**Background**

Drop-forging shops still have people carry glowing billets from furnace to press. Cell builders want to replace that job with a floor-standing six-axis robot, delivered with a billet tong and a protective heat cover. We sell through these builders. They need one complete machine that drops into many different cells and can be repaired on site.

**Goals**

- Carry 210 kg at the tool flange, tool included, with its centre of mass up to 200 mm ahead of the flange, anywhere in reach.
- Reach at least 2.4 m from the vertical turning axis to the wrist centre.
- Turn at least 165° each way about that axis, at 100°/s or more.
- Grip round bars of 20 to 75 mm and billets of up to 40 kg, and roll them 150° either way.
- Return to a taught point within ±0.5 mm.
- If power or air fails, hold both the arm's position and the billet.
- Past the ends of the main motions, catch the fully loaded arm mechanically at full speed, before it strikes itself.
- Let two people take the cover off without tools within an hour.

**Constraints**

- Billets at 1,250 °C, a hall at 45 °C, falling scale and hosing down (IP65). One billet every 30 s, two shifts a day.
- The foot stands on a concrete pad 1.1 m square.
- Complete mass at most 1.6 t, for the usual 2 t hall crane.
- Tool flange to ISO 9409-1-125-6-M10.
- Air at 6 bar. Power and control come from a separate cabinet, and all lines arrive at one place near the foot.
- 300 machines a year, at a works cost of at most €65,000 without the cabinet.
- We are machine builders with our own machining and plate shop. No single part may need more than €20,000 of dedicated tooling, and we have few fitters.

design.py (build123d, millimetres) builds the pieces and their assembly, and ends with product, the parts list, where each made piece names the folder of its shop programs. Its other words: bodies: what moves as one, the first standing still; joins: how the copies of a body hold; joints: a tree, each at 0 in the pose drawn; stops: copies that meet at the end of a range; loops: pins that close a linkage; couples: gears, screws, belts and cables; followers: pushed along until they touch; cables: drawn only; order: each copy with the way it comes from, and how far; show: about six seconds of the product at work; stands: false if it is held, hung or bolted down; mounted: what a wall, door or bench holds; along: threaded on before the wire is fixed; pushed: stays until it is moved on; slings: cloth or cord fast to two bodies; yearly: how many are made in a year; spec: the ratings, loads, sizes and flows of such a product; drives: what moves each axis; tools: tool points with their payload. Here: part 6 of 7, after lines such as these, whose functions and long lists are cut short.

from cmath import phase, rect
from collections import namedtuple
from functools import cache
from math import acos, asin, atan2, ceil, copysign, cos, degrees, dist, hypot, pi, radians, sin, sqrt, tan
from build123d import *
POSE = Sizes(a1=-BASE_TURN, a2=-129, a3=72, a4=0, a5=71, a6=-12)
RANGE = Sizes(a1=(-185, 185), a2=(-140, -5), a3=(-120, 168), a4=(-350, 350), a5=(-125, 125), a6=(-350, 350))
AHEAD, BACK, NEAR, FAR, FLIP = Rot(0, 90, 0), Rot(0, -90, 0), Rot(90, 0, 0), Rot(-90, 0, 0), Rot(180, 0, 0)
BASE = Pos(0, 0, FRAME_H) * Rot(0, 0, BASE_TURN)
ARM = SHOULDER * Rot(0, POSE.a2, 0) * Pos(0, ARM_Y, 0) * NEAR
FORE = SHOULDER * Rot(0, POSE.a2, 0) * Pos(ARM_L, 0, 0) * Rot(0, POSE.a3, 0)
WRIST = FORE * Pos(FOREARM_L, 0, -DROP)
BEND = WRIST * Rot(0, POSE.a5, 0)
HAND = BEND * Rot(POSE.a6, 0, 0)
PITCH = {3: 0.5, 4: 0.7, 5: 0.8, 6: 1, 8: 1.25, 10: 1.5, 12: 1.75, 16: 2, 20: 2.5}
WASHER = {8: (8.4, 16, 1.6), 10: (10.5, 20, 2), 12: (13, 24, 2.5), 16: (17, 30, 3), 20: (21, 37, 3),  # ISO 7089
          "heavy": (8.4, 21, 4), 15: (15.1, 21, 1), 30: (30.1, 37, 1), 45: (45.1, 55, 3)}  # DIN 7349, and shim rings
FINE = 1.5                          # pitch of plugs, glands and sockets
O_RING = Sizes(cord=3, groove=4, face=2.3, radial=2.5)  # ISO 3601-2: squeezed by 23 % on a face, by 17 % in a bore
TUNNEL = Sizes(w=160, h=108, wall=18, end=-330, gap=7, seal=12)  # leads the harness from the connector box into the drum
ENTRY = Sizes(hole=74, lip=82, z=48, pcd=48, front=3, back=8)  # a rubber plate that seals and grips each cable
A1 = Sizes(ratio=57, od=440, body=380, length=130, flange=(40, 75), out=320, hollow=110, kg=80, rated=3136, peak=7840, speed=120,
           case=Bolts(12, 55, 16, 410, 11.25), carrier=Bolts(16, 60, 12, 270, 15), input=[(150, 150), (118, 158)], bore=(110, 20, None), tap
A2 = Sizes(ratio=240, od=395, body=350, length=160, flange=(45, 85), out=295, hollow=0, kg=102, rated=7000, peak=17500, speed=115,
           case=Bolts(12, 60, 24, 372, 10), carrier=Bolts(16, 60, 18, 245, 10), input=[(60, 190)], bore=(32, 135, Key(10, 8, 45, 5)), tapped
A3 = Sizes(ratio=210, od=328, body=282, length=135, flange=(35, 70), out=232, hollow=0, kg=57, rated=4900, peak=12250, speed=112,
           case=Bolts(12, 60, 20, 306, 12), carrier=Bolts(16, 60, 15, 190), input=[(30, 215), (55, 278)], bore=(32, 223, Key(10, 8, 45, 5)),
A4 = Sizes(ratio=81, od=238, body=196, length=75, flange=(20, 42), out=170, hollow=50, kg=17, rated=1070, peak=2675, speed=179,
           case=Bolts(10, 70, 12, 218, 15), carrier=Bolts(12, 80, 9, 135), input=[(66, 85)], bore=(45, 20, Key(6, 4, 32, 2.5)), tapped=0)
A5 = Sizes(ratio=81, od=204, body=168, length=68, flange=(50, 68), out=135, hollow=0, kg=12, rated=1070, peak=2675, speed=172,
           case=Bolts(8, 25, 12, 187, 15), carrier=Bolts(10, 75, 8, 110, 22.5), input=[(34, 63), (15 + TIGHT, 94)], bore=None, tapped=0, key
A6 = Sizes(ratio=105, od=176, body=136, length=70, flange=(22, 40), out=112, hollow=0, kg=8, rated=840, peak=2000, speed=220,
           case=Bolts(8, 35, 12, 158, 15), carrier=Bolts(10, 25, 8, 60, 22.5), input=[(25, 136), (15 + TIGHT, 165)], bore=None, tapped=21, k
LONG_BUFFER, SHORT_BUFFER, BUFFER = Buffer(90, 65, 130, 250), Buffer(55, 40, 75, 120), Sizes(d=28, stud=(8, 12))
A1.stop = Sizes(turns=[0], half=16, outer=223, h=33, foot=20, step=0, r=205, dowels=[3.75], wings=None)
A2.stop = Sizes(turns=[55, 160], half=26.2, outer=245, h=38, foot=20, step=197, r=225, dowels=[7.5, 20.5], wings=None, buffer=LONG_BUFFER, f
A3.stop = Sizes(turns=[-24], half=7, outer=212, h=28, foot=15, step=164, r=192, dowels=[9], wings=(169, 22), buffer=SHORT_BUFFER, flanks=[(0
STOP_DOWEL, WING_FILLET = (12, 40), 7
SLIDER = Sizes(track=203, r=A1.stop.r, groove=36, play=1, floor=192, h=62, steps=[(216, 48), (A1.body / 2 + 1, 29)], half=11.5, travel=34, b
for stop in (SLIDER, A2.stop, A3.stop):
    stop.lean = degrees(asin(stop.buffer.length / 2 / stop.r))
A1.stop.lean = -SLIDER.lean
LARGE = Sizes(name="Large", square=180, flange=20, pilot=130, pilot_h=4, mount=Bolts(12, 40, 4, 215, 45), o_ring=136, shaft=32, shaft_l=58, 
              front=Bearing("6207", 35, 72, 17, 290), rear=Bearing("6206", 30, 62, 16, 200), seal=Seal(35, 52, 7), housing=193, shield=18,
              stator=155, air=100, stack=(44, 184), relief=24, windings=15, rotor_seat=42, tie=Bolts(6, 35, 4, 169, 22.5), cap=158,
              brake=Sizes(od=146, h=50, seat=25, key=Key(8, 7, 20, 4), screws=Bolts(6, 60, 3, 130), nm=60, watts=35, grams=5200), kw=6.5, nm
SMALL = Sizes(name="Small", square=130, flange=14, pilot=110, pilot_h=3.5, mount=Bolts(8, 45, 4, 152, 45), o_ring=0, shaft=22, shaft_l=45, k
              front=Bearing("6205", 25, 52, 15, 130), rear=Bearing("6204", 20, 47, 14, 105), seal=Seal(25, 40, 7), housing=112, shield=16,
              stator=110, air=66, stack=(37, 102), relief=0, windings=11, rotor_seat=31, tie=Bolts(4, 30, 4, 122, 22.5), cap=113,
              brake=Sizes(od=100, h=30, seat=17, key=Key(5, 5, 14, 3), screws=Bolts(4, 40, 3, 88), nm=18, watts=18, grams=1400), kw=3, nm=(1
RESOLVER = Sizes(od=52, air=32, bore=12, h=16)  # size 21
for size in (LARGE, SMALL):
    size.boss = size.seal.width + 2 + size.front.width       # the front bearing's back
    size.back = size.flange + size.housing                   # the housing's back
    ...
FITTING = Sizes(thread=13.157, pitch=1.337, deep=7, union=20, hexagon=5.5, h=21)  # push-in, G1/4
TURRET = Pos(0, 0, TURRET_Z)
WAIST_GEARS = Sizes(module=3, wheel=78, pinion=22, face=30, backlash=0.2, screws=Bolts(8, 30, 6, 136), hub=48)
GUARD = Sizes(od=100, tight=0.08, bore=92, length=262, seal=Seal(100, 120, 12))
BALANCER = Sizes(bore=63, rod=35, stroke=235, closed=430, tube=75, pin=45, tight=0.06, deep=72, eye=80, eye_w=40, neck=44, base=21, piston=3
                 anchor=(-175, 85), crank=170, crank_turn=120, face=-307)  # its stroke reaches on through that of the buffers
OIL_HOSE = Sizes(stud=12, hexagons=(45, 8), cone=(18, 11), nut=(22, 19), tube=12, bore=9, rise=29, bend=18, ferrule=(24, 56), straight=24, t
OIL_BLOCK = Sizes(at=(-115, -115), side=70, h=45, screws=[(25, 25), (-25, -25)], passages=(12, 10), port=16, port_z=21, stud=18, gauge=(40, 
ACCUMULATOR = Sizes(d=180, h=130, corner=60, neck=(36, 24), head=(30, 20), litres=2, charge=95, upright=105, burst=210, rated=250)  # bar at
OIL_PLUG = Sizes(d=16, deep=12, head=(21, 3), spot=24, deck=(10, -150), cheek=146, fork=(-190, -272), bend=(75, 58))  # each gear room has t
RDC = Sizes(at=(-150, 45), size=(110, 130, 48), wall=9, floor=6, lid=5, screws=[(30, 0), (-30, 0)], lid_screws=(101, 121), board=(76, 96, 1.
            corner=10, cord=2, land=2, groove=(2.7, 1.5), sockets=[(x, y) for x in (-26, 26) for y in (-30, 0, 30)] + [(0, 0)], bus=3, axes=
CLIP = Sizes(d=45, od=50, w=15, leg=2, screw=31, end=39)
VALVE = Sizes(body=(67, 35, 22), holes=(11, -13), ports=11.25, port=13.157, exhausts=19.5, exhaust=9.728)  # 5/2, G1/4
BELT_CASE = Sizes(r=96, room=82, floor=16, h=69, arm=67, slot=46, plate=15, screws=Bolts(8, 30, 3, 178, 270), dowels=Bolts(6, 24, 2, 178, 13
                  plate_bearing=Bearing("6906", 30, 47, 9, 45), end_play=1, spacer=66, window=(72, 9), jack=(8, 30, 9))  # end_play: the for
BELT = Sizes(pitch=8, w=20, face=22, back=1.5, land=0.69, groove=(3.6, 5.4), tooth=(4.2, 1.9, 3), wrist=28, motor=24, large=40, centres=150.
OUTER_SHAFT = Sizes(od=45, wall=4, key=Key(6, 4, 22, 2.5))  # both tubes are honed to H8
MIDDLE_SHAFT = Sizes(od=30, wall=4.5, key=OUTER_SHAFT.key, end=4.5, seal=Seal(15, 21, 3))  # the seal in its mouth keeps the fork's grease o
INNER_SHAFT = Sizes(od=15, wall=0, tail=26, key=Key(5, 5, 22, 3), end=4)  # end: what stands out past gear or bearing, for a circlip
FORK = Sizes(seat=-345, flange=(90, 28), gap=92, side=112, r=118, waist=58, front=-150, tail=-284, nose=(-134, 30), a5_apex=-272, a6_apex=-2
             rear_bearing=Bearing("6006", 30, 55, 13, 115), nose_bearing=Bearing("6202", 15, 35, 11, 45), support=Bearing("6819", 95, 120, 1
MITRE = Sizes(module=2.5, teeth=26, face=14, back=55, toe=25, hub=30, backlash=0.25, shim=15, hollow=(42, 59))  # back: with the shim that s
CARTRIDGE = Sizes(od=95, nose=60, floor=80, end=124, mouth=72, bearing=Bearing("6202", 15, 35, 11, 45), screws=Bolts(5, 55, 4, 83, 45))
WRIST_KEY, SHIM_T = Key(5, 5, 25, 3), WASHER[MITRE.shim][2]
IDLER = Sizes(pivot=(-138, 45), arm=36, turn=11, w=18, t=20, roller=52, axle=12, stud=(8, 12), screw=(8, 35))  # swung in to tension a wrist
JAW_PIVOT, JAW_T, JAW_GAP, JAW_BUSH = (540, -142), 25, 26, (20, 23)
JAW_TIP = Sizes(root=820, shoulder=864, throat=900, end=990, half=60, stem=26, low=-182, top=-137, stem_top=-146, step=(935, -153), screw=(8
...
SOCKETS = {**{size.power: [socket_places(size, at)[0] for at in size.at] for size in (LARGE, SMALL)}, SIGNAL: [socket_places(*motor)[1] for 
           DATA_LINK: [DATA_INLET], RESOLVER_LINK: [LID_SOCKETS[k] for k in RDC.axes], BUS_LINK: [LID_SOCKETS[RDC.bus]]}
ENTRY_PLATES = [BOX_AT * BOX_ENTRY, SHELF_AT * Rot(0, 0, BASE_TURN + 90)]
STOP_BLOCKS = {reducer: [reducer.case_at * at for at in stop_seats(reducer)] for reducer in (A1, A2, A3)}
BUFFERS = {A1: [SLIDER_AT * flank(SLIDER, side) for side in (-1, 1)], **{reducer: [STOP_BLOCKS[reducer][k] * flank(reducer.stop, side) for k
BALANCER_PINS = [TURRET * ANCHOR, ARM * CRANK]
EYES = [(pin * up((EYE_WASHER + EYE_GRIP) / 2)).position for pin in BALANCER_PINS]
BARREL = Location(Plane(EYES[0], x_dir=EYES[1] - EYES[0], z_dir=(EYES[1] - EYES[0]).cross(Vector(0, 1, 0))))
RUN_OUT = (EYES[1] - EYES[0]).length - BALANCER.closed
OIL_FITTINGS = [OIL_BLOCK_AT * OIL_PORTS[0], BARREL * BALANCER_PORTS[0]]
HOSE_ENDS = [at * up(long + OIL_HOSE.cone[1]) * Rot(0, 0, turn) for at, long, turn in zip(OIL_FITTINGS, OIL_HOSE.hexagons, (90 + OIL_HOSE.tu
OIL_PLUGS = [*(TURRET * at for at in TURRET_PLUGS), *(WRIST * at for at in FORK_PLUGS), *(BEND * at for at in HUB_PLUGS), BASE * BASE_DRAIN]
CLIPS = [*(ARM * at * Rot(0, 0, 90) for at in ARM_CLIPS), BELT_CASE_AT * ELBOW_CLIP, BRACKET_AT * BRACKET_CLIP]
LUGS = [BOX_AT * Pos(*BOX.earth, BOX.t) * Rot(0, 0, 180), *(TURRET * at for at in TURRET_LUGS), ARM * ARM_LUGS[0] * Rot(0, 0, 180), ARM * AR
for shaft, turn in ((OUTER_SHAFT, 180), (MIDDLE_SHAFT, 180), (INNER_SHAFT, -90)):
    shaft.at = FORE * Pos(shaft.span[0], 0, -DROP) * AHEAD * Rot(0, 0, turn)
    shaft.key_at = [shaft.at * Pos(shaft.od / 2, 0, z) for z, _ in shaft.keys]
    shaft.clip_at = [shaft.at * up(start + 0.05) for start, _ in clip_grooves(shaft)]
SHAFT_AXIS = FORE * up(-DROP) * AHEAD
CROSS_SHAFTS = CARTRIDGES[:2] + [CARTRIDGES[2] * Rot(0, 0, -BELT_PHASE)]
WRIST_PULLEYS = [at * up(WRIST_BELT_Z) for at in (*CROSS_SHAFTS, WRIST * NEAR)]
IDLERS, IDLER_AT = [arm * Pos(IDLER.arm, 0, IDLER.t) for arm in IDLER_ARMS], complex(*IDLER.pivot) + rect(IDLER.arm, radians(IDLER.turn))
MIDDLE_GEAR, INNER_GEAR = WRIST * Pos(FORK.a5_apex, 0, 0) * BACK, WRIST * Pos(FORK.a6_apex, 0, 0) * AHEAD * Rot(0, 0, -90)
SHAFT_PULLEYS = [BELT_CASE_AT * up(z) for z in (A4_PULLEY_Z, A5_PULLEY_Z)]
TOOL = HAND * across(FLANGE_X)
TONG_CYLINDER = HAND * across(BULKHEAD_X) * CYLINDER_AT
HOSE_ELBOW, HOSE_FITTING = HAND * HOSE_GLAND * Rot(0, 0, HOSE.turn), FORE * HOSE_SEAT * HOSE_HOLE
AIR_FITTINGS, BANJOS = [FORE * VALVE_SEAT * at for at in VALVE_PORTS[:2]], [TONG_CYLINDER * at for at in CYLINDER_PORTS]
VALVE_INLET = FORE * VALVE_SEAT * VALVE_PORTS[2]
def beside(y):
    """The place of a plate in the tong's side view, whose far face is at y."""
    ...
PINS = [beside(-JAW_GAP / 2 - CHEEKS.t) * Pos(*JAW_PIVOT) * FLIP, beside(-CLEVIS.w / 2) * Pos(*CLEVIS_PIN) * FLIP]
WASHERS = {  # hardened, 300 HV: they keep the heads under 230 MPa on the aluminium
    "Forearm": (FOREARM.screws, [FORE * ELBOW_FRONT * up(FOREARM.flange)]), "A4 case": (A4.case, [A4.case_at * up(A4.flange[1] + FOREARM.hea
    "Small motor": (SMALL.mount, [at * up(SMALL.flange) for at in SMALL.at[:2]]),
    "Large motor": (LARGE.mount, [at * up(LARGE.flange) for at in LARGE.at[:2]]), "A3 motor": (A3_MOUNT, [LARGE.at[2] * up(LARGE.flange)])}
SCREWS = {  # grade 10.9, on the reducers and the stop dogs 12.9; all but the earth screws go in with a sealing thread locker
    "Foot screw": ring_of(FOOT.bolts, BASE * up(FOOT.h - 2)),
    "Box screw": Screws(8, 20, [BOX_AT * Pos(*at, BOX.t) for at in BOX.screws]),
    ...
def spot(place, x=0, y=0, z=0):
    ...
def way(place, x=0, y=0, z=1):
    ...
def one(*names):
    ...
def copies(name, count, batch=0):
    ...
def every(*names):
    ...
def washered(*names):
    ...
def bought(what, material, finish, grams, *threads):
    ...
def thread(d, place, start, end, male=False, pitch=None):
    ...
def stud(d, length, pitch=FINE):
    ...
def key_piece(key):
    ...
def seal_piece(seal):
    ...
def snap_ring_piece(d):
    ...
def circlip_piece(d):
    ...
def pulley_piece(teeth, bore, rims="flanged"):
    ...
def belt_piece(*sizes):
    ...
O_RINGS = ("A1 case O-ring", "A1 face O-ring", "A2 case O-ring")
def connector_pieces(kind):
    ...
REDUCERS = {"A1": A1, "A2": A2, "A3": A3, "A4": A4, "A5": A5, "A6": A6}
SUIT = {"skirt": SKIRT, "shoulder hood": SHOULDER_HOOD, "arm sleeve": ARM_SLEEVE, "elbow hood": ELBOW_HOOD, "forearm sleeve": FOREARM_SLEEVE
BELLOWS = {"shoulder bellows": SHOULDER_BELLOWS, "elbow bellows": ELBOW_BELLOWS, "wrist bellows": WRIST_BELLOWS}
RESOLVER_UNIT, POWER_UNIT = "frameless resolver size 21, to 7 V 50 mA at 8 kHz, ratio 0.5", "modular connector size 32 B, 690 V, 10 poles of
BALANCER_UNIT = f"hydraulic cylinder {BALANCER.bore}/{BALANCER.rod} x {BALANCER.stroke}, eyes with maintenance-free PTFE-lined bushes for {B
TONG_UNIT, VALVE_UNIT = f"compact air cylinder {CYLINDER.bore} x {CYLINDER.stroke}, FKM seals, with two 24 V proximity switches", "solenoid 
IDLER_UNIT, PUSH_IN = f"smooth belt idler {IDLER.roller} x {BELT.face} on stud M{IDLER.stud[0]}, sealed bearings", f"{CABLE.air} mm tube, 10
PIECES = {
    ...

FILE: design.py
    **{name: bought("shim ring {} x {} x {}, DIN 988".format(d, *WASHER[d][1:]), "steel", "bright steel", grams) for name, d, grams in (("Shim", MITRE.shim, 1.3), ("Balancer washer", BALANCER.pin, 18))},
    **{name: bought(f"single-use crush buffer {BUFFER.d} x {buffer.length}, {buffer.kn} kN over {buffer.stroke} mm, stud M{BUFFER.stud[0]}", "stainless steel", "stainless steel", buffer.grams, stud(*BUFFER.stud, PITCH[BUFFER.stud[0]]))
       for name, buffer in (("Buffer", LONG_BUFFER), ("Short buffer", SHORT_BUFFER))},
    **{name: bought(f"hardened dowel pin {d} m6 x {length}, ISO 8734", "hardened steel", "bright steel", d * d * length / 163) for name, (d, length) in (("Stop dowel", STOP_DOWEL), ("Tip dowel", JAW_TIP.dowel))},
    "Spacer washer": bought("heavy washer {} x {} x {}, DIN 7349, 300 HV".format(*WASHER["heavy"]), "steel", "zinc steel", 9),
    "Closing cap": bought("gearbox closing cap {} x {}, rubber-coated".format(*BELT_CASE.window), "rubber NBR", "black rubber", 30),
    "Entry plate": bought(f"slit cable entry grommet for {len(WAIST_CABLES)} lines, with strain relief, hole {ENTRY.hole}, IP65", "rubber EPDM", "black rubber", 75),
    "Tunnel seal": bought(f"self-adhesive silicone sponge strip, {TUNNEL.seal} square", "foam", "black rubber", 12),
    "Tube seal": seal_piece(MIDDLE_SHAFT.seal), "Middle circlip": snap_ring_piece(MIDDLE_SHAFT.od), "Inner circlip": snap_ring_piece(INNER_SHAFT.od),
    "Hollow gear shim": bought("shim ring {} x {} x {}".format(MIDDLE_SHAFT.od, *WASHER[MIDDLE_SHAFT.od][1:]), "steel", "bright steel", 2.8),
    "Waist seal": seal_piece(GUARD.seal), "Motor O-ring": {"bought": f"ORING {LARGE.o_ring}x{O_RING.cord}"},
    "Lid seal": bought(f"endless round cord {RDC.cord} mm, FKM", "rubber FKM", "black rubber", 2.4), "Earth lug": bought("crimp ring terminal M6, 6 mm2, DIN 46234", "copper, tinned", "tin", 1.6),
    "Resolver stator": bought(RESOLVER_UNIT, "steel and copper", "copper", 110), "Resolver rotor": bought(RESOLVER_UNIT, "steel and copper", "bright steel", 55),
    "Power socket": bought(POWER_UNIT, "aluminium", "grey paint", 420), "Power hood": bought(POWER_UNIT, "aluminium", "#3a3c3e paint", 480),
    **{name: piece for kind in SOCKETS for name, piece in connector_pieces(kind).items()},
    "Standoff": bought("brass board pillar M3 x 10, male and female", "brass", "brass", 2.2, stud(3, RDC.floor, PITCH[3]), thread(3, up(RDC.post), 0, -6)),
    "Balancer barrel": bought(BALANCER_UNIT, "steel", "black paint", 6400, *[thread(BALANCER.port, at, 0, -OIL_HOSE.stud - 2, pitch=FITTING.pitch) for at in BALANCER_PORTS]),
    "Balancer rod": bought(BALANCER_UNIT, "steel, hard chromed", "chrome", 4400), "Balancer circlip": circlip_piece(BALANCER.pin), "Jaw circlip": circlip_piece(JAW_PIN[0]), "Clevis circlip": circlip_piece(LEVER_PIN[0]),
    "Accumulator": bought(f"hydraulic diaphragm accumulator {ACCUMULATOR.litres} l, {ACCUMULATOR.rated} bar, nitrogen at {ACCUMULATOR.charge} bar", "steel", "black paint", 6600,
                          stud(OIL_BLOCK.stud, 12), thread(FITTING.thread, GAS_PORT, 0, -9, pitch=FITTING.pitch)),
    "Bursting disc": bought(f"bursting disc plug G1/4, relieves the gas at {ACCUMULATOR.burst} bar", "stainless steel", "stainless steel", 22, stud(FITTING.thread, 6, FITTING.pitch)),
    "Pressure gauge": bought(f"pressure gauge {OIL_BLOCK.gauge[0]} mm, 0 to {ACCUMULATOR.rated} bar, damped, back stud M16 x 1.5", "stainless steel", "stainless steel", 130, stud(OIL_BLOCK.port, OIL_PLUG.deep)),
    "Fill valve": bought("fill and bleed coupling with check valve and cap, M16 x 1.5, 630 bar", "steel", "zinc steel", 65, stud(OIL_BLOCK.port, OIL_PLUG.deep)),
    "Holding valve": bought(f"pilot-operated check valve, all metal, FKM, G3/8, {PUSH_IN}", "brass", "nickel", 110, stud(CYLINDER.port, FITTING.deep, FITTING.pitch)),
    "Branch fitting": bought(f"banjo fitting with pilot branch, all metal, FKM, G3/8, {PUSH_IN}", "brass", "nickel", 90, stud(CYLINDER.port, FITTING.deep, FITTING.pitch)),
    "Breather": bought("sintered breather G3/8", "bronze", "bronze", 25, stud(BALANCER.port, 6, FITTING.pitch)), "Silencer": bought("sintered silencer G1/8", "bronze", "bronze", 8, stud(VALVE.exhaust, 6, 0.907)),
    **{name: bought(f"male stud adapter {what}, captive seal, 24 degree cone 12 L, 400 bar", "steel", "zinc steel", 25 + 2.8 * long, stud(d, OIL_HOSE.stud, pitch), thread(OIL_HOSE.cone[0], up(long), OIL_HOSE.cone[1], 2, True, FINE))
       for name, what, d, pitch, long in zip(("Block adapter", "Cylinder adapter"), ("M16 x 1.5, long", "G3/8"), (OIL_BLOCK.port, BALANCER.port), (FINE, FITTING.pitch), OIL_HOSE.hexagons)},
    **{name: bought("swaged 90 degree hose end with swivel nut, DKOL 12 L, DN 10, 400 bar", "steel", "zinc steel", 130, thread(OIL_HOSE.cone[0], Location(), 2 - OIL_HOSE.cone[1], 0, pitch=FINE))
       for name in ("Block hose end", "Cylinder hose end")},
    "Oil plug": bought("screw plug M16 x 1.5 with captive FKM seal, 400 bar, hexagon socket 8", "mild steel S235", "zinc steel", 22.3, stud(OIL_PLUG.d, OIL_PLUG.deep)),
    "Cable clip": bought(f"rubber-lined cable clip {CLIP.d}, M6", "zinc steel", "zinc steel", 30),
    **{name: bought(f"push-in {kind} G1/4, {PUSH_IN}", "brass", "nickel", 16 + deep, stud(FITTING.thread, deep, FITTING.pitch))
       for name, kind, deep in (("Air fitting", "fitting", FITTING.deep), ("Check fitting", "non-return fitting", FITTING.deep), ("Air union", "bulkhead union", FITTING.union))},
    "Valve": bought(VALVE_UNIT, "aluminium", "aluminium", 200, *[thread(FITTING.thread, at, 0, -10, pitch=FITTING.pitch) for at in VALVE_PORTS], *[thread(VALVE.exhaust, at, 0, -10, pitch=0.907) for at in VALVE_EXHAUSTS]),
    "Hose elbow": bought(f"swept conduit elbow M{HOSE.thread} x 1.5 with locking ring for {HOSE.d} mm hose, 500 N pull", "aluminium", "black paint", 190, stud(HOSE.thread, 10)),
    "Hose fitting": bought(f"straight conduit fitting M{HOSE.thread} x 1.5 with locking ring for {HOSE.d} mm hose, 500 N pull", "aluminium", "black paint", 75, stud(HOSE.thread, 10)),
    "Tube key": key_piece(OUTER_SHAFT.key), "A4 input key": key_piece(A4.bore[2]), "Coupling key": key_piece(INNER_SHAFT.key), "Wrist key": key_piece(WRIST_KEY),
    "Coupling": bought(f"rigid keyed shaft coupling, bores {INNER_SHAFT.od} and {SMALL.shaft}", "steel", "blackened steel", 435),
    "A4 shaft pulley": pulley_piece(BELT.large, OUTER_SHAFT.od), "A5 shaft pulley": pulley_piece(BELT.large, MIDDLE_SHAFT.od), "Wrist pulley": pulley_piece(BELT.wrist, INNER_SHAFT.od),
    "A4 motor pulley": pulley_piece(BELT.motor, SMALL.shaft, "plain, long hub"), "A5 motor pulley": pulley_piece(BELT.motor, SMALL.shaft, "plain"), "Plain pulley": pulley_piece(BELT.wrist, INNER_SHAFT.od, "plain"),
    "Idler stud": bought(IDLER_UNIT, "steel", "zinc steel", 25, stud(*IDLER.stud, PITCH[IDLER.stud[0]])), "Idler roller": bought(IDLER_UNIT, "steel", "bright steel", 220),

    "Motor belt": belt_piece(BELT.large, BELT.motor, BELT.centres), "A5 belt": belt_piece(BELT.wrist, BELT.wrist, -FORK.a5_apex), "A6 belt": belt_piece(BELT.wrist, BELT.wrist, -FORK.a6_apex),
    **{name: bought(f"mitre gear, module {MITRE.module}, {MITRE.teeth} teeth, case-hardened, bore {bore}, keyway", "hardened steel", "bright steel", grams)
       for name, bore, grams in (("Mitre gear", INNER_SHAFT.od, 295), ("Hollow mitre gear", MIDDLE_SHAFT.od, 305))},
    "Jaw bush": bought("wrapped bronze bush {} x {} x {}, graphite-filled, to 250 C".format(*JAW_BUSH, JAW_T), "bronze", "bronze", 21),
    "Tong cylinder": bought(TONG_UNIT, "aluminium", "aluminium", 7400, *[thread(CYLINDER.screw, at, 0, -2 * CYLINDER.screw) for at in four(CYLINDER.bolts, CYLINDER.bolts)],
                            *[thread(CYLINDER.port, at, 0, -9, pitch=FITTING.pitch) for at in CYLINDER_PORTS]),
    "Tong piston": bought(TONG_UNIT, "aluminium and stainless steel", "chrome", 2300, thread(CLEVIS.screw, up(CYLINDER.shoulder + CYLINDER.stroke), 0, -ROD_THREAD)), "Jaw switch": bought(TONG_UNIT, "PA6", "black plastic", 8),
}


# ---------------------------------------------------------------- product: bodies and joins
def of_motor(axis):
    """The names of one motor's copies: axis runs from 1 to 6."""
    size, k = MOTORS[axis - 1][0], (axis - 1) % 3
    return size, lambda *names: [f"{size.name} {name}-{k + 1}" for name in names], lambda name, count: copies(f"{size.name} {name}", count, k)


def motor_fixed(axis):
    size, its, batch = of_motor(axis)
    return [*its("front shield", "motor housing", "rear shield", "motor cap", "stator", "brake", "motor seal", "front bearing outer ring", "rear bearing outer ring", "wave spring"), f"Resolver stator-{axis}", f"Stator dowel-{axis}",
            *batch("cap screw", size.tie.count), *batch("shield screw", size.tie.count), *batch("brake screw", size.brake.screws.count), *its("power socket", "power plug"), f"Signal socket-{axis}", f"Signal plug-{axis}",
            *[f"Motor O-ring-{axis}"] * (size is LARGE)]


def motor_turning(axis):
    return [*of_motor(axis)[1]("motor shaft", "rotor", "brake disc", "drive key", "brake key", "front bearing inner ring", "rear bearing inner ring"), f"Resolver rotor-{axis}"]


def motor_joins(axis):
    """The front bearing locates the shaft; the rear one floats in its shield, against a wave spring."""
    its = of_motor(axis)[1]
    return [*joined("press", *its("motor shaft", "rotor", "drive key", "brake key", "front bearing inner ring", "rear bearing inner ring")), *joined("press", *its("front shield", "motor seal")),
            *joined("glue", *its("motor shaft", "brake disc"), f"Resolver rotor-{axis}"), *joined("glue", *its("front shield", "front bearing outer ring")),
            *joined("press", *its("motor housing", "stator"), f"Stator dowel-{axis}"), *joined("glue", *its("motor cap"), f"Resolver stator-{axis}")]


def case_of(axis):
    return [*one(f"{axis} reducer case", f"{axis} output seal", *{f"{axis} case O-ring"} & set(O_RINGS)), *copies(f"{axis} output bearing", 2)]


PULLEYS = copies("Wrist pulley", 2) + copies("Plain pulley", 2)


def cross_turning(k):
    return [f"Cross shaft-{k}", f"Mitre gear-{k}", PULLEYS[k - 1], *copies("Wrist key", 2, k - 1), *copies("Cross bearing inner ring", 2, k - 1), *copies("Shim", 2, k - 1)]


def cross_fixed(k):
    return [f"Cartridge-{k}", *copies("Cross bearing outer ring", 2, k - 1), *copies("Cartridge screw", CARTRIDGE.screws.count, k - 1)]


def joined(how, first, *others):
    return [[first, other, how] for other in others]


STOP_DOWELS = {"A1": copies("Stop dowel", 2), "A2": copies("Stop dowel", 10)[2:], "A3": copies("Stop dowel", 2, 5)}
BODIES = {
    "frame": one("Floor plate", "Deck", "Base", "A1 reducer carrier", "A1 face O-ring"),
    "turret": [*one("Turret", "Waist seal", "Resolver box", "Resolver box lid", "Resolver board", "Oil block", "Accumulator", "Block adapter", "Block hose end", "Balancer pin", "Balancer circlip", "Hoop", "Lid seal", "Harness bracket"),
               *case_of("A1"), *case_of("A2"), *motor_fixed(1), *motor_fixed(2), *copies("Standoff", 4), *copies("Resolver socket", 6), *copies("Resolver plug", 6), *copies("Oil plug", 3), *copies("Front stay", 2), *copies("Rear stay", 2),
               *every("A1 case screw", "A2 case screw", "Oil block screw", "Resolver box screw", "Board screw", "Resolver lid screw", "Bracket screw"), *washered("Large motor"), "Cable clip-4", "Clip screw-4",
               *one("Bus socket", "Bus plug", "Harness shelf", "Balancer washer", "Bursting disc", "Pressure gauge", "Fill valve", "A1 stop block"), *copies("A2 stop block", 2), *copies("Buffer", 2, 1), *STOP_DOWELS["A1"], *STOP_DOWELS["A2"],
               *every("A1 stop screw", "A2 stop screw"), "Entry plate-2", "Earth lug-2", "Earth lug-3", *copies("Earth screw", 2)],
    "A1 stop": ["Stop slider-1", *copies("Buffer", 2)],
    "A1 input": [*one("A1 reducer input", "Waist wheel"), *every("Wheel screw")],
    "A1 rotor": [*motor_turning(1), "Waist pinion-1"],
    "arm": [*one("Lower arm", "Shoulder lid", "Elbow lid", "A2 reducer carrier", "A3 reducer carrier"), "Balancer pin-2", "Balancer circlip-2", *copies("Cable clip", 2), *copies("Clip screw", 2),
            *every("A2 carrier screw", "A3 carrier screw", "Hub lid screw", "Dog screw"), *copies("Stop dog", 2), "Balancer washer-2", "Earth lug-4", "Earth lug-5", *copies("Earth screw", 2, 1)],
    "A2 rotor": [*motor_turning(2), "A2 reducer input-1"],
    "balancer": one("Balancer barrel", "Breather", "Cylinder adapter", "Cylinder hose end"),
    "balancer rod": one("Balancer rod"),
    "forearm": [*one("Elbow housing", "Forearm", "Belt case", "Motor plate", "Motor spacer", "Belt case bearing outer ring", "Plate bearing outer ring", "Valve", "Check fitting"),
                *case_of("A3"), *case_of("A4"), *[copy for axis in (3, 4, 5, 6) for copy in motor_fixed(axis)], "Cable clip-3", "Clip screw-3", *one("Hose bracket", "Hose fitting"), *copies("Silencer", 2),
                *copies("Air fitting", 2), *copies("Motor belt", 2), "A3 stop block-1", *copies("Short buffer", 2), *STOP_DOWELS["A3"], "Earth lug-6", "Earth screw-5",
                *copies("Closing cap", 2), *copies("Plate dowel", 2), *washered("Forearm", "A4 case", "A3 motor", "Small motor", "Spacer"),
                *every("A3 case screw", "A3 stop screw", "Jack screw", "Belt case screw", "Motor plate screw", "Valve screw", "Hose bracket screw")],
    "A3 rotor": [*motor_turning(3), "A3 reducer input-1"],
    "roll": [*one("Fork", "A4 reducer carrier", "Fork bearing outer ring", "Nose bearing outer ring", "Nose plate", "Support bearing outer ring", "A5 belt", "A6 belt"), "Oil plug-4", "Oil plug-5", *case_of("A5"),
             *cross_fixed(1), *cross_fixed(2), *copies("Wrist cover", 2), *copies("Idler arm", 2), *copies("Idler stud", 2), *every("A4 carrier screw", "A5 case screw", "Cover screw", "Idler screw", "Nose screw")],
    "A5 idler": ["Idler roller-1"],
    "A6 idler": ["Idler roller-2"],
    "A4 shaft": one("Outer shaft", "A4 reducer input", "A4 input key", "Tube key", "A4 shaft pulley", "Belt case bearing inner ring", "Middle steady outer ring"),
    "A4 rotor": [*motor_turning(4), "A4 motor pulley-1"],
    "bend": [*one("Bend housing", "A5 reducer carrier", "Support bearing inner ring"), "Oil plug-6", "Oil plug-7", *case_of("A6"), *cross_fixed(3), *every("A5 carrier screw", "A6 case screw")],
    "A5 input": ["A5 reducer input-1", PULLEYS[3], "Wrist key-7"],
    "A5 cross shaft": cross_turning(1),
    "A5 shaft": [*one("Middle shaft", "Hollow mitre gear", "A5 shaft pulley", "Fork bearing inner ring", "Plate bearing inner ring", "Middle steady inner ring", "Tube seal", "Hollow gear shim"),
                 "Tube key-2", "Tube key-3", *copies("Inner steady outer ring", 2), *copies("Middle circlip", 2)],
    "A5 rotor": [*motor_turning(5), "A5 motor pulley-1"],
    "flange": [*one("Tool flange", "A6 reducer carrier", "Dowel", "Tong adapter", "Insulator", "Tong rear plate", "Tong front plate", "Tong tray", "Tong roof", "Bulkhead", "Upper shield", "Jaw spacer",
                    "Jaw flange", "Upper jaw", "Jaw insert", "Insert washer", "Jaw pin", "Jaw circlip", "Tong cylinder", "Hose elbow"), *copies("Cheek", 2), *copies("Jaw side", 2), *copies("Lower shield", 2), *copies("Jaw switch", 2),
               *one("Holding valve", "Branch fitting", "Top liner"), *copies("Side liner", 2), *copies("Carrier dowel", 2), *every("A6 carrier screw", "Adapter screw", "Tong screw", "Cylinder screw", "Jaw screw", "Insert bolt", "Shield screw")],
    "A6 input": ["A6 reducer input-1", "Mitre gear-4", "Wrist key-8"],
    "A6 bend shaft": cross_turning(3),
    "A6 cross shaft": cross_turning(2),
    "A6 shaft": [*motor_turning(6), *one("Inner shaft", "Coupling", "Coupling key", "Nose bearing inner ring"), *copies("Inner steady inner ring", 2), *copies("Inner circlip", 4), "Mitre gear-5", "Wrist key-9", "Shim-7"],
    "jaw": [*one("Lower jaw", "Jaw tip", "Jaw bush"), *every("Tip screw"), *copies("Tip dowel", 2)],
    "piston": one("Tong piston", "Clevis", "Clevis screw", "Clevis pin", "Clevis circlip"),
}
SUIT_BODIES = dict(zip([*SUIT, *BELLOWS], ("turret", "arm", "arm", "forearm", "roll", "roll", "arm", "forearm", "roll")))
TIED = dict(zip(TIES, [("turret", "Hoop-1")] * 4 + [("arm", "Lower arm-1"), ("forearm", "Forearm-1"), ("roll", "Fork-1"), ("flange", "Tong adapter-1")]))
PANELS = {(section, k): f"{side} {name}-1" for name, section in (BELLOWS | SUIT).items() for side, k in (("Near", -1), ("Far", 1))}
for name, body in SUIT_BODIES.items():
    BODIES[body] += one(f"Near {name}", f"Far {name}")
for name, (body, _) in TIED.items():
    BODIES[body] += one(name)
BODIES["roll"] += one("Strap")
SPANS = dict(zip(list(SUIT)[1:], [("turret", "arm"), *[("arm", "forearm")] * 2, ("forearm", "roll"), ("roll", "flange")])) | {"elbow bellows": ("arm", "forearm")}
SLINGS = [[f"{side} {name}-1", *bodies] for side in ("Near", "Far") for name, bodies in SPANS.items()]
LAPS = [("skirt", "shoulder hood"), ("shoulder hood", "shoulder bellows"), ("shoulder bellows", "arm sleeve"), ("arm sleeve", "elbow bellows"), ("elbow bellows", "elbow hood"),
        ("elbow hood", "forearm sleeve"), ("forearm sleeve", "wrist bellows"), ("wrist bellows", "wrist hood")]
JOINS = [
    # The back seams and the laps between sections close with hook-and-loop tape, so that the suit comes off
    *[[f"Near {name}-1", f"Far {name}-1", "sew"] for name in SUIT_BODIES], *[[f"{side} {lower}-1", f"{side} {upper}-1", "sew"] for lower, upper in LAPS for side in ("Near", "Far")],
    *[[f"{name}-1", link, "tie"] for name, (_, link) in TIED.items()], *[[f"{name}-1", PANELS[panel], "sew"] for name, (_, _, *panels) in TIES.items() for panel in panels],
    *joined("tie", "Strap-1", *one("Near forearm sleeve", "Far forearm sleeve")),
    *joined("weld", "Floor plate-1", *copies("Frame wall", 4), *copies("Gusset", 8)), *joined("weld", "Deck-1", *copies("Frame wall", 4)),
    *[join_ for k in range(4) for join_ in joined("weld", f"Frame wall-{(k + 1) % 4 + 1}", f"Frame wall-{k + 1}", *copies("Gusset", 2, k))], *joined("weld", "Box tray-1", "Box top-1"),
    *joined("weld", "Harness bracket-1", "Harness shelf-1"), *joined("press", "Box top-1", "Entry plate-1"), *joined("press", "Harness shelf-1", "Entry plate-2"), *joined("glue", "Box top-1", "Tunnel seal-1"),
    *joined("press", "Deck-1", *copies("Foot dowel", 2)), *joined("press", "Belt case-1", *copies("Plate dowel", 2), *copies("Closing cap", 2)),
    *[join_ for axis, dowels in STOP_DOWELS.items() for join_ in joined("press", f"{axis} reducer case-1", f"{axis} output seal-1", *dowels)],
    *joined("weld", "Tong tray-1", *one("Tong rear plate", "Tong front plate", "Tong roof", "Bulkhead"), *copies("Cheek", 2)), *joined("weld", "Upper jaw-1", *copies("Jaw side", 2)),
    *joined("weld", "Jaw flange-1", "Upper jaw-1", *copies("Jaw side", 2)), *joined("press", "Cheek-1", "Jaw pin-1"),
    *joined("weld", "Hoop-1", *copies("Front stay", 2), *copies("Rear stay", 2)), *[join_ for axis in range(1, 7) for join_ in motor_joins(axis)],
    *joined("press", "Base-1", "Guard tube-1"), *joined("press", "Turret-1", "Waist seal-1", "Balancer pin-1"), *joined("press", "Lower arm-1", "Balancer pin-2"),
    *joined("press", "Tool flange-1", "Dowel-1"), *joined("press", "A6 reducer carrier-1", *copies("Carrier dowel", 2)),
    *joined("press", "Lower jaw-1", "Jaw bush-1"), *joined("press", "Jaw tip-1", *copies("Tip dowel", 2)),
    *joined("press", "A5 reducer input-1", "Wrist key-7"), *joined("press", "A6 reducer input-1", "Wrist key-8"),
    *[join_ for k in (1, 2, 3) for join_ in joined("press", f"Cross shaft-{k}", *cross_turning(k)[3:7]) + joined("press", *cross_fixed(k)[:3])],
    *joined("press", "Outer shaft-1", "Tube key-1", "A4 input key-1"), *joined("press", "Middle shaft-1", "Tube key-2", "Tube key-3", "Tube seal-1"), *joined("press", "Inner shaft-1", "Coupling key-1", "Wrist key-9"),
    # Keys carry the torque; retaining compound of medium strength holds hubs and rings in place, and yields to a puller. The long shafts are located at the wrist, and float at the elbow and in their steadies.
    # Covers, lids, boxes and the flanges without an O-ring are set on liquid gasket
    *joined("glue", "Large motor shaft-1", "Waist pinion-1"), *[[f"Small motor shaft-{k + 1}", hub, "glue"] for k, hub in enumerate(one("A4 motor pulley", "A5 motor pulley", "Coupling"))],
    *[join_ for k in (1, 2, 3) for join_ in joined("glue", *cross_turning(k)[:3])], *joined("glue", *BODIES["A5 input"][:2]), *joined("glue", *BODIES["A6 input"][:2]),
    *[[f"Large motor shaft-{k}", f"A{k} reducer input-1", "glue"] for k in (2, 3)], *joined("glue", *one("Fork", "Fork bearing outer ring", "Nose bearing outer ring", "Support bearing outer ring")),
    *joined("glue", *one("Outer shaft", "A4 reducer input", "A4 shaft pulley", "Belt case bearing inner ring")), *joined("glue", "Cartridge-3", "Support bearing inner ring-1"),
    *joined("glue", *one("Middle shaft", "Hollow mitre gear", "A5 shaft pulley", "Fork bearing inner ring", "Plate bearing inner ring", "Middle steady inner ring")),
    *joined("glue", *one("Inner shaft", "Nose bearing inner ring"), "Mitre gear-5", *copies("Inner steady inner ring", 2)),
    *[[f"{pin} pin-{k}", f"{pin} circlip-{k}", "snap"] for pin, k in (("Balancer", 1), ("Balancer", 2), ("Jaw", 1), ("Clevis", 1))],
    *joined("snap", "Inner shaft-1", *copies("Inner circlip", 4)), *joined("snap", "Middle shaft-1", *copies("Middle circlip", 2)),
]


# ---------------------------------------------------------------- product: joints and drives
def hinge(name, on, moves, place, *span):
    return {"name": name, "type": "hinge", "on": on, "moves": moves, "at": spot(place), "axis": way(place), **({"range": list(span)} if span else {})}


def spinning(body, on, place):
    return hinge(body, on, body, place)


def travel(axis):
    return [end - getattr(POSE, axis) for end in getattr(RANGE, axis)]


def geared(follows, drive, ratio, *between):
    return {"follows": follows, "drive": drive, "ratio": ratio, "between": list(between)}


def belted(follows, drive, belt, *between):
    return {"follows": follows, "drive": drive, "between": list(between), "belt": belt}


def reduced(follows, axis, ratio):
    return geared(follows, axis, ratio, *one(f"{axis} reducer input", f"{axis} reducer carrier")) | {"unit": True}


JOINTS = [  # the ranges of the bare robot; in its suit and with the hose, the controller keeps A4, A6 and their sum within 180 degrees each way
    hinge("A1", "frame", "turret", TURRET, *travel("a1")), hinge("A2", "turret", "arm", A2.case_at, *travel("a2")), hinge("A3", "arm", "forearm", A3.case_at, *travel("a3")),
    hinge("A4", "forearm", "roll", A4.case_at * FLIP, *travel("a4")), hinge("A5", "roll", "bend", WRIST * FAR, *travel("a5")), hinge("A6", "bend", "flange", A6.case_at * FLIP, *travel("a6")),
    {"name": "grip", "type": "slide", "on": "flange", "moves": "piston", "at": spot(TONG_CYLINDER), "axis": way(TONG_CYLINDER), "range": [-CYLINDER.stroke, 0]},
    spinning("jaw", "flange", beside(0) * Pos(*JAW_PIVOT)), spinning("balancer", "turret", BARREL * FAR),
    {"name": "balancer rod", "type": "slide", "on": "balancer", "moves": "balancer rod", "at": list(EYES[1]), "axis": way(BARREL, 1, 0, 0), "range": [-RUN_OUT, BALANCER.stroke - RUN_OUT]},
    hinge("A1 stop", "frame", "A1 stop", BASE * up(SLIDER.floor), -SLIDER.travel, SLIDER.travel),
    spinning("A1 input", "turret", TURRET), *[spinning(f"A{k + 1} rotor", on, MOTORS[k][1]) for k, on in enumerate(("turret", "turret", "forearm", "forearm", "forearm"))],
    spinning("A4 shaft", "forearm", SHAFT_PULLEYS[0]), spinning("A5 shaft", "roll", MIDDLE_GEAR), spinning("A6 shaft", "roll", INNER_GEAR), spinning("A5 input", "roll", WRIST_PULLEYS[3]),
    spinning("A5 cross shaft", "roll", WRIST_PULLEYS[0]), spinning("A6 cross shaft", "roll", WRIST_PULLEYS[1]), spinning("A6 bend shaft", "bend", WRIST_PULLEYS[2]), spinning("A6 input", "bend", A6_GEAR),
    spinning("A5 idler", "roll", IDLERS[0]), spinning("A6 idler", "roll", IDLERS[1]),  # turned by their belts' backs
]
COUPLES = [  # A4 also turns the A5 and A6 trains, and A5 the A6 train; the controller takes that out
    reduced("A1 input", "A1", -A1.ratio), geared("A1 rotor", "A1 input", -WAIST_GEARS.wheel / WAIST_GEARS.pinion, "Waist pinion-1", "Waist wheel-1"),
    reduced("A2 rotor", "A2", A2.ratio), reduced("A3 rotor", "A3", -A3.ratio),
    reduced("A4 shaft", "A4", -A4.ratio), belted("A4 rotor", "A4 shaft", "Motor belt-1", "A4 motor pulley-1", "A4 shaft pulley-1"),
    reduced("A5 input", "A5", -A5.ratio), belted("A5 cross shaft", "A5 input", "A5 belt-1", PULLEYS[0], PULLEYS[3]),
    geared("A5 shaft", "A5 cross shaft", -1, "Hollow mitre gear-1", "Mitre gear-1"), belted("A5 rotor", "A5 shaft", "Motor belt-2", "A5 motor pulley-1", "A5 shaft pulley-1"),
    reduced("A6 input", "A6", A6.ratio), geared("A6 bend shaft", "A6 input", -1, "Mitre gear-3", "Mitre gear-4"),
    belted("A6 cross shaft", "A6 bend shaft", "A6 belt-1", PULLEYS[1], PULLEYS[2]), geared("A6 shaft", "A6 cross shaft", -1, "Mitre gear-5", "Mitre gear-2"),
]
EFFICIENCY, AIR_BAR, PAYLOAD = 0.85, 6, 210
GEARING = [A1.ratio * WAIST_GEARS.wheel / WAIST_GEARS.pinion, A2.ratio, A3.ratio, A4.ratio * BELT.large / BELT.motor, A5.ratio * BELT.large / BELT.motor, A6.ratio]
GRIP_FORCE = round(AIR_BAR / 10 * pi / 4 * (CYLINDER.bore ** 2 - CYLINDER.rod ** 2))
# The balancer pulls with 23 to 29 kN at 105 to 133 bar, and takes 4.8 kN m off A2 with the arm stretched out. A fast stroke at 55 C reaches 164 bar and 35 kN,
# which with A1's peak torque tilt the A2 reducer by 13.9 of the 15 kN m that its bearings allow.
# At peak torque the belts pull with 1090 N (A5), 630 N (A6) and 760 N (motors).
# The tong weighs 77 kg. It grips bars of 12 to 85 between studded jaws with 3.7 to 4.7 kN, and is rated for billets of 45 kg, with which it asks 865 N m of A5.
# At a friction of 0.3 that holds 2.2 kN or more along the bar: three times what A1 at full speed asks, and 1.8 times a brake stop of A2.
DRIVES = [{"joint": axis, "by": of_motor(k + 1)[1]("stator", "rotor"), "speed": reducer.speed, "brake": True, **({"with": "A4"} if k > 3 else {}),
           **{word: round(min(getattr(reducer, word), nm * GEARING[k] * EFFICIENCY)) for word, nm in zip(("rated", "peak"), MOTORS[k][0].nm)}} for k, (axis, reducer) in enumerate(REDUCERS.items())]
DRIVES += [{"joint": "grip", "by": one("Tong cylinder", "Tong piston"), "rated": GRIP_FORCE, "peak": GRIP_FORCE, "speed": 80}]


# ---------------------------------------------------------------- product: order of assembly
def put(names, place=None, far=0, *direction):
    return {"put": [names] if isinstance(names, str) else names, **({"from": way(place, *direction), "travel": far} if far else {})}


def group(name, *steps):
    return {"group": name, "steps": list(steps)}


def fitted(name, steps, place, far, *direction):
    """Built aside, then put in."""
    return [group(name, *steps), put(f"@{name}", place, far, *direction)]


def moved(names, place, *moves):
    return {"put": names, "path": [list((place * Pos(*move)).position - place.position) for move in moves]}


def screwed(name, count=0, batch=0, far=0):
    screws = SCREWS[name]
    return put(copies(name, count or len(screws.places), batch), screws.places[batch * count], far or screws.length + 5)


def screwed_round(name, centre):
    """Screws under an overhang, which come in from the side."""
    screws = SCREWS[name]
    sideways = lambda at: (p := (centre.inverse() * at).position) - Vector(0, 0, p.Z)
    rounds = [copies(name.replace("screw", "washer"), len(screws.places))] * (name.removesuffix(" screw") in WASHERS) + [every(name)]
    return [moved([copy], centre, (0, 0, screws.length + 5), tuple(sideways(at) * 2)) for names in rounds for copy, at in zip(names, screws.places)]


def rings(name, k=1):
    return [f"{name} inner ring-{k}", f"{name} outer ring-{k}"]


def unit(axis):
    return [*case_of(axis), *one(f"{axis} reducer carrier", f"{axis} reducer input", *{f"{axis} face O-ring"} & set(O_RINGS))]


DOWN, SIDEWAYS, WORLD = (0, 0, -1), (1, 0, 0), Location()


def motor_steps(axis, *on_shaft):
    (size, its, _), at, k = of_motor(axis), MOTORS[axis - 1][1], (axis - 1) % 3
    n, past_shaft = size.name, size.roof + RESOLVER.h
    rotor = [put(its("motor shaft")), put(its("rotor"), at, past_shaft), put(rings(f"{n} front bearing", k + 1), at, 100, *DOWN), put(rings(f"{n} rear bearing", k + 1), at, 110)]
    return [put(its("front shield")), put(its("motor seal"), at, 15, *DOWN), *fitted(f"A{axis} rotor", rotor, at, 100),
            *fitted(f"A{axis} stator", [put(its("motor housing")), put(its("stator"), at, size.back), put(f"Stator dowel-{axis}", at * stator_pin(size), 20)], at, past_shaft),
            screwed(f"{n} shield screw", size.tie.count, k, 90), put(its("wave spring"), at, 110), put(its("rear shield"), at, 110), put(its("brake key"), at, 90, *SIDEWAYS),
            put(its("brake", "brake disc"), at, 85), screwed(f"{n} brake screw", size.brake.screws.count, k), put(f"Resolver rotor-{axis}", at, 20),
            *fitted(f"A{axis} cap", [put(its("motor cap")), put(f"Resolver stator-{axis}", at, 90, *DOWN)], at, 90), screwed(f"{n} cap screw", size.tie.count, k, 120),
            *connected(axis, "socket"), put(its("drive key"), at, 90, *SIDEWAYS),
            *[put(name, at, 70, *DOWN) for name in [f"Motor O-ring-{axis}"] * (size is LARGE) + list(on_shaft)]]


def connected(axis, what):
    size, at = MOTORS[axis - 1]
    return [put(name, place, 25) for name, place in zip((*of_motor(axis)[1](f"power {what}"), f"Signal {what}-{axis}"), socket_places(size, at))]


def motor_fitted(axis, screws, batch, *on_shaft):
    size, at = MOTORS[axis - 1]
    past_cap = 345 if size is LARGE else 300
    under = put(copies(screws.replace("screw", "washer"), 4, batch), at, past_cap)
    return [*fitted(f"A{axis} motor", motor_steps(axis, *on_shaft), at, 80), under, screwed(screws, 4, batch, past_cap), *connected(axis, "plug")]


def plugged(*numbers):
    return [put(f"Oil plug-{k}", OIL_PLUGS[k - 1], 30) for k in numbers]


def stop_fitted(axis, name, *batches):
    """batches: for each block, the numbers of its buffers."""
    blocks, seats = STOP_BLOCKS[REDUCERS[axis]], iter(BUFFERS[REDUCERS[axis]])
    steps = [put(STOP_DOWELS[axis], blocks[0], 60)]
    for k, (block, numbers) in enumerate(zip(blocks, batches), 1):
        steps += fitted(f"{axis} stop {k}", [put(f"{axis} stop block-{k}"), *[put(f"{name}-{n}", next(seats), 20) for n in numbers]], block, 60)
    return steps


def cartridge_fitted(k):
    at = CROSS_SHAFTS[k - 1]
    steps = [put(f"Cartridge-{k}"), put(rings("Cross bearing", 2 * k - 1), at, 15, *DOWN), put(f"Cross shaft-{k}", at, 105), put(rings("Cross bearing", 2 * k), at, 45),
             put(f"Shim-{2 * k - 1}", at, 35, *DOWN), put(f"Shim-{2 * k}", at, 35), put(copies("Wrist key", 2, k - 1), at, 50, *SIDEWAYS), put(f"Mitre gear-{k}", at, 35, *DOWN)]
    return [*fitted(f"cartridge {k}", steps, at, 110), screwed("Cartridge screw", CARTRIDGE.screws.count, k - 1, 90), put(PULLEYS[k - 1], at, 35)]


def idler_fitted(k):
    steps = [put(f"Idler arm-{k + 1}"), put([f"Idler stud-{k + 1}", f"Idler roller-{k + 1}"], IDLERS[k], 15)]
    return [*fitted(f"idler {k + 1}", steps, IDLERS[k], 45), screwed("Idler screw", 1, k)]


def clipped(k):
    return [put(f"Cable clip-{k + 1}", CLIPS[k], 30), screwed("Clip screw", 1, k, 60)]


def wound(belt):
    """An endless belt is bent round its pulleys"""
    return {"put": [belt], "in_place": "wound"}


FRAME_STEPS = [put("Floor plate-1"), *[put(wall, WORLD, 150) for wall in copies("Frame wall", 4)], put("Deck-1", WORLD, 50), put(copies("Gusset", 8), WORLD, 170),
               *[put(copies(f"Anchor {part}", 4), WORLD, 200) for part in ("stud", "washer", "nut")], put(copies("Foot dowel", 2), WORLD, 30)]
SLIDER_STEPS = [put("Stop slider-1"), *[put(buffer, at, 20) for buffer, at in zip(copies("Buffer", 2), BUFFERS[A1])]]
WAIST_STEPS = [put("Turret-1"), *[put(f"{end} stay-{k + 1}", TURRET * at, 30) for end, seats in zip(("Front", "Rear"), STAY_SEATS) for k, at in enumerate(seats)], put("Hoop-1", TURRET, 120, *DOWN),
               put("Waist seal-1", TURRET, 480), put("Balancer pin-1", BALANCER_PINS[0], 70),
               *fitted("waist reducer", [put(unit("A1")), put("Waist wheel-1", TURRET, 40), screwed("Wheel screw")], TURRET, 115, *DOWN), screwed("A1 case screw", far=100),
               put(STOP_DOWELS["A1"], TURRET, 60, *DOWN), put("A1 stop block-1", TURRET, 60, *DOWN), screwed("A1 stop screw", far=100),
               *fitted("base", [put("Base-1"), put("Guard tube-1", BASE, 50), *fitted("slider", SLIDER_STEPS, BASE, 40), *plugged(8)], BASE, 280, *DOWN), screwed("A1 carrier screw", far=250)]
BOX_STEPS = [put("Box tray-1"), put("Box top-1", BOX_AT, 120), put("Entry plate-1", ENTRY_PLATES[0], 20), put("Tunnel seal-1", BOX_AT, 10, *SIDEWAYS),
             put("Power socket-1", POWER_INLET, 20), screwed("Socket screw", far=35), put("Data socket-1", DATA_INLET, 15), put("Air union-1", AIR_SUPPLY, 25)]
RESOLVER_BOX_STEPS = [put("Resolver box-1", RDC_AT, 60), screwed("Resolver box screw", far=65), put(copies("Standoff", 4), RDC_AT, 60), put("Resolver board-1", RDC_AT, 45), screwed("Board screw", far=45), put("Lid seal-1", RDC_AT, 10),
                      *fitted("resolver lid", [put("Resolver box lid-1"), put([*copies("Resolver socket", 6), "Bus socket-1"], RDC_AT, 15)], RDC_AT, 20), screwed("Resolver lid screw", far=45),
                      put([*copies("Resolver plug", 6), "Bus plug-1"], RDC_AT, 20)]
BRACKET_STEPS = [*fitted("harness bracket", [put("Harness bracket-1"), put("Harness shelf-1", TURRET, 20, 0, 1, 0), put("Entry plate-2", TURRET, 60, *DOWN)], BRACKET_AT, 60), screwed("Bracket screw"), *clipped(3)]
BALANCER_STEPS = [put("Oil block-1", OIL_BLOCK_AT, 60), screwed("Oil block screw"), put("Accumulator-1", OIL_BLOCK_AT, 20), put("Block adapter-1", OIL_FITTINGS[0], 15), put("Pressure gauge-1", OIL_BLOCK_AT * OIL_PORTS[1], 15),
                  put("Fill valve-1", OIL_BLOCK_AT * OIL_PORTS[2], 15), put("Bursting disc-1", OIL_BLOCK_AT * GAS_PORT, 10)]
ARM_STEPS = [put("Lower arm-1"), put("Balancer pin-2", ARM, 70), put(copies("Cable clip", 2), ARM, 20, *DOWN), screwed("Clip screw", 2, 0, 60), put(["Earth lug-4", "Earth lug-5"], LUGS[3], 10), screwed("Earth screw", 2, 1),
             put(copies("Stop dog", 2), ARM, 20, *DOWN), screwed("Dog screw")]
ELBOW_STEPS = [put("Elbow housing-1"), put(unit("A3"), A3.case_at, 220, *DOWN), screwed("A3 case screw", far=100), *stop_fitted("A3", "Short buffer", (1, 2)), screwed("A3 stop screw", far=100),
               put("Earth lug-6", LUGS[5], 10), screwed("Earth screw", 1, 4)]
LONG = INNER_SHAFT.span[1] - INNER_SHAFT.span[0]
INNER_STEPS = [put("Inner shaft-1"), *[put(names, SHAFT_AXIS, 620, *DOWN) for names in ("Inner circlip-3", rings("Inner steady"))], *[put(names, SHAFT_AXIS, 180) for names in ("Inner circlip-4", rings("Inner steady", 2))]]
SHAFT_STEPS = [put("Middle shaft-1"), put(rings("Middle steady"), SHAFT_AXIS, 600, *DOWN), put("Middle circlip-1", SHAFT_AXIS, 60), put(rings("Fork bearing"), SHAFT_AXIS, 60), put("Hollow gear shim-1", SHAFT_AXIS, 50),
               put("Tube key-3", MIDDLE_SHAFT.at, 20, *SIDEWAYS), *fitted("inner shaft", INNER_STEPS, SHAFT_AXIS, LONG, *DOWN), put("Tube seal-1", SHAFT_AXIS, 180), put("Inner circlip-1", SHAFT_AXIS, 60),
               put("Wrist key-9", INNER_SHAFT.at, 10, *SIDEWAYS)]
BEND_STEPS = [put("Bend housing-1"), *fitted("A6 reducer", [put(unit("A6")), put("Wrist key-8", A6.input_at, 90, *SIDEWAYS), put("Mitre gear-4", A6.input_at, 35)], BEND, 140, *SIDEWAYS), screwed("A6 case screw", far=65), *plugged(6, 7)]

WRIST_STEPS = [put("Fork-1"), moved(["Hollow mitre gear-1"], WRIST, (39, 0, 0), (0, -160, 0)), moved(["Middle circlip-2"], WRIST, (24, 0, 0), (0, -160, 0)),  # each is held through its open side bore
               moved(["Mitre gear-5"], WRIST, (-37, 0, 0), (0, 160, 0)), *fitted("shafts", SHAFT_STEPS, WRIST * FORK_SEAT, 240), put("Shim-7", WRIST * FORK_NOSE, 280),
               *[put(names, WRIST * FORK_NOSE, 280) for names in (rings("Nose bearing"), "Inner circlip-2", "Nose plate-1")], screwed("Nose screw", far=280), put(unit("A4"), A4.case_at, LONG), screwed("A4 carrier screw", far=100),
               *fitted("outer shaft", [put("Outer shaft-1"), put("A4 input key-1", OUTER_SHAFT.at, 10, *SIDEWAYS)], A4.case_at, LONG),
               *fitted("bend", BEND_STEPS, WRIST, 260, *SIDEWAYS), put(unit("A5"), A5.case_at, 60), screwed("A5 case screw", far=50), screwed("A5 carrier screw", far=110), moved(["Wrist key-7"], A5.input_at, (4, 0, 0), (0, 0, 60)),
               put(PULLEYS[3], A5.input_at, 35), put(rings("Support bearing"), WRIST * FAR, 25), *[step for k in (1, 2, 3) for step in cartridge_fitted(k)], wound("A5 belt-1"), wound("A6 belt-1"),
               *idler_fitted(0), *idler_fitted(1), *plugged(4, 5), *[step for k, side in enumerate(FORK_SIDES) for step in (put(f"Wrist cover-{k + 1}", WRIST * side, 55), screwed("Cover screw", 3, k))],
               put("Forearm-1", A4.case_at, LONG), *screwed_round("A4 case screw", A4.case_at)]
BELT_STEPS = [*fitted("belt case", [put("Belt case-1"), put(rings("Belt case bearing"), BELT_CASE_AT, 60)], BELT_CASE_AT, 105), screwed("Belt case screw", far=110),
              moved(["Tube key-1"], BELT_CASE_AT, (8, 0, 0), (0, 0, 80)), put("A4 shaft pulley-1", BELT_CASE_AT, 80), moved(["Tube key-2"], BELT_CASE_AT, (8, 0, 0), (0, 0, 60)), put("A5 shaft pulley-1", BELT_CASE_AT, 60),
              wound("Motor belt-1"), wound("Motor belt-2"), put(rings("Plate bearing"), BELT_CASE_AT, 40), put(copies("Plate dowel", 2), BELT_CASE_AT, 40), put("Motor plate-1", BELT_CASE_AT, 40), screwed("Motor plate screw", far=50),
              moved(["Coupling key-1"], INNER_SHAFT.at, (4, 0, 0), (0, 0, -40)),
              *fitted("motor spacer", [put("Motor spacer-1"), screwed("Jack screw", 1, 0), screwed("Jack screw", 1, 1)], PLATE_TOP, 25), *motor_fitted(6, "Spacer screw", 0, "Coupling-1"),
              *motor_fitted(4, "Small motor screw", 0, "A4 motor pulley-1"), *motor_fitted(5, "Small motor screw", 1, "A5 motor pulley-1"), put(copies("Closing cap", 2), BELT_CASE_AT, 15, *DOWN), *clipped(2),
              *fitted("hose bracket", [put("Hose bracket-1"), put("Hose fitting-1", HOSE_FITTING, 15)], FORE * HOSE_SEAT, 20), screwed("Hose bracket screw", far=70)]
VALVE_STEPS = [put("Valve-1"), put(copies("Air fitting", 2), AIR_FITTINGS[0], 15), put("Check fitting-1", VALVE_INLET, 15), put(copies("Silencer", 2), FORE * VALVE_SEAT * VALVE_EXHAUSTS[0], 30)]
HOUSING_STEPS = [put("Tong tray-1"), put("Tong rear plate-1", HAND, 20, -1, 0, 0), put("Tong front plate-1", HAND, 20, *SIDEWAYS), put("Bulkhead-1", HAND, 220), put("Tong roof-1", HAND, 20), put(copies("Cheek", 2), HAND, 20, *DOWN)]
TONG_STEPS = [*HOUSING_STEPS,
              group("tong cylinder", put([*one("Tong cylinder", "Tong piston"), *copies("Jaw switch", 2)]), put(one("Holding valve", "Branch fitting"), BANJOS[0], 15)), put("@tong cylinder", HAND, 200),
              *[moved([f"Cylinder screw-{k}"], HAND, (35, 0, 0), (0, 0, 200)) for k in (1, 4, 2, 3)], put("Clevis-1", HAND, 150), moved(["Clevis screw-1"], HAND, (45, 0, 0), (0, 0, 150)),
              put("Jaw spacer-1", TOOL, 20), *fitted("upper jaw", [put("Jaw flange-1"), put("Upper jaw-1", TOOL, 20), put(copies("Jaw side", 2), HAND, 160),
                                                                   put("Jaw insert-1", HAND, 40, *DOWN), put("Insert washer-1", HAND, 30), screwed("Insert bolt", far=140)], TOOL, 20),
              screwed("Jaw screw"), *fitted("lower jaw", [put("Lower jaw-1"), put("Jaw bush-1", beside(0), 30), put("Jaw tip-1", TOOL, 60), put(copies("Tip dowel", 2), beside(0), 90),
                                                          screwed("Tip screw", far=90)], HAND, 200, *DOWN),
              put("Jaw pin-1", PINS[0], 200, *DOWN), put("Jaw circlip-1", PINS[0], 130), moved(["Clevis pin-1"], HAND, (0, -60, 0), (0, 0, 150)), moved(["Clevis circlip-1"], HAND, (0, 10, 0), (0, 0, 150)),
              put("Top liner-1", HAND, 30), *[put(f"Side liner-{k + 1}", HAND * side, 10) for k, side in enumerate((NEAR, FAR))],
              put("Upper shield-1", HAND, 110), *[put(f"Lower shield-{k + 1}", HAND * side, 10) for k, side in enumerate((NEAR, FAR))], *[screwed("Shield screw", 1, k) for k in range(4)],
              put("Hose elbow-1", HOSE_ELBOW, 20)]
TOOL_STEPS = [put(copies("Carrier dowel", 2), TOOL, 20), *fitted("tool flange", [put("Tool flange-1"), put("Dowel-1", TOOL, 20)], TOOL, 20), screwed("A6 carrier screw", far=45),
              put("Tong adapter-1", TOOL, 60), screwed("Adapter screw", far=50), put("Insulator-1", TOOL, 25), *fitted("tong", TONG_STEPS, TOOL, 15), *screwed_round("Tong screw", TOOL * FLIP)]
ORDER = [
    *FRAME_STEPS, *fitted("waist", WAIST_STEPS, BASE, 60), *screwed_round("Foot screw", BASE), *fitted("connector box", BOX_STEPS, BASE, 170, -1, 0, 0), screwed("Box screw", far=140),
    put("Earth lug-1", BASE, 140), screwed("Frame earth screw", far=140), put("Box lid-1", BASE, 120), screwed("Box lid screw"), put("Power hood-1", POWER_INLET, 30), put("Data plug-1", DATA_INLET, 20),
    *motor_fitted(1, "Large motor screw", 0, "Waist pinion-1"), put(["Earth lug-2", "Earth lug-3"], TURRET, 10), screwed("Earth screw", 2), *RESOLVER_BOX_STEPS, *BRACKET_STEPS, *BALANCER_STEPS,
    *plugged(1, 2, 3), put(unit("A2"), A2.case_at, 130, *DOWN), screwed("A2 case screw", far=110), *stop_fitted("A2", "Buffer", [3], [4]), screwed("A2 stop screw", far=110), *motor_fitted(2, "Large motor screw", 1),
    *fitted("arm", ARM_STEPS, ARM, 60), screwed("A2 carrier screw", far=130), put("Shoulder lid-1", ARM, 100), screwed("Hub lid screw", 6, 0),
    put(copies("Balancer washer", 2), ARM, 60), *fitted("balancer", [put(one("Balancer barrel", "Balancer rod")), put("Breather-1", BARREL, 15), put("Cylinder adapter-1", OIL_FITTINGS[1], 15)], ARM, 80),
    put(copies("Balancer circlip", 2), ARM, 30), put("Block hose end-1", HOSE_ENDS[0], 12), put("Cylinder hose end-1", HOSE_ENDS[1], 12),
    *fitted("elbow", ELBOW_STEPS, A3.case_at, 60), screwed("A3 carrier screw", far=130), put("Elbow lid-1", ARM, 60), screwed("Hub lid screw", 6, 1), *motor_fitted(3, "A3 motor screw", 0),
    *fitted("wrist", WRIST_STEPS, FORE, 580, *SIDEWAYS), *screwed_round("Forearm screw", FORE * ELBOW_FRONT), *BELT_STEPS, *fitted("valve", VALVE_STEPS, FORE * VALVE_SEAT, 30), screwed("Valve screw"), *TOOL_STEPS,
    *[{"put": one(name), "in_place": "tied"} for name in TIES], *[put(panel, WORLD, 520, 0, side, 0) for (_, side), panel in PANELS.items()], {"put": one("Strap"), "in_place": "tied"},
]
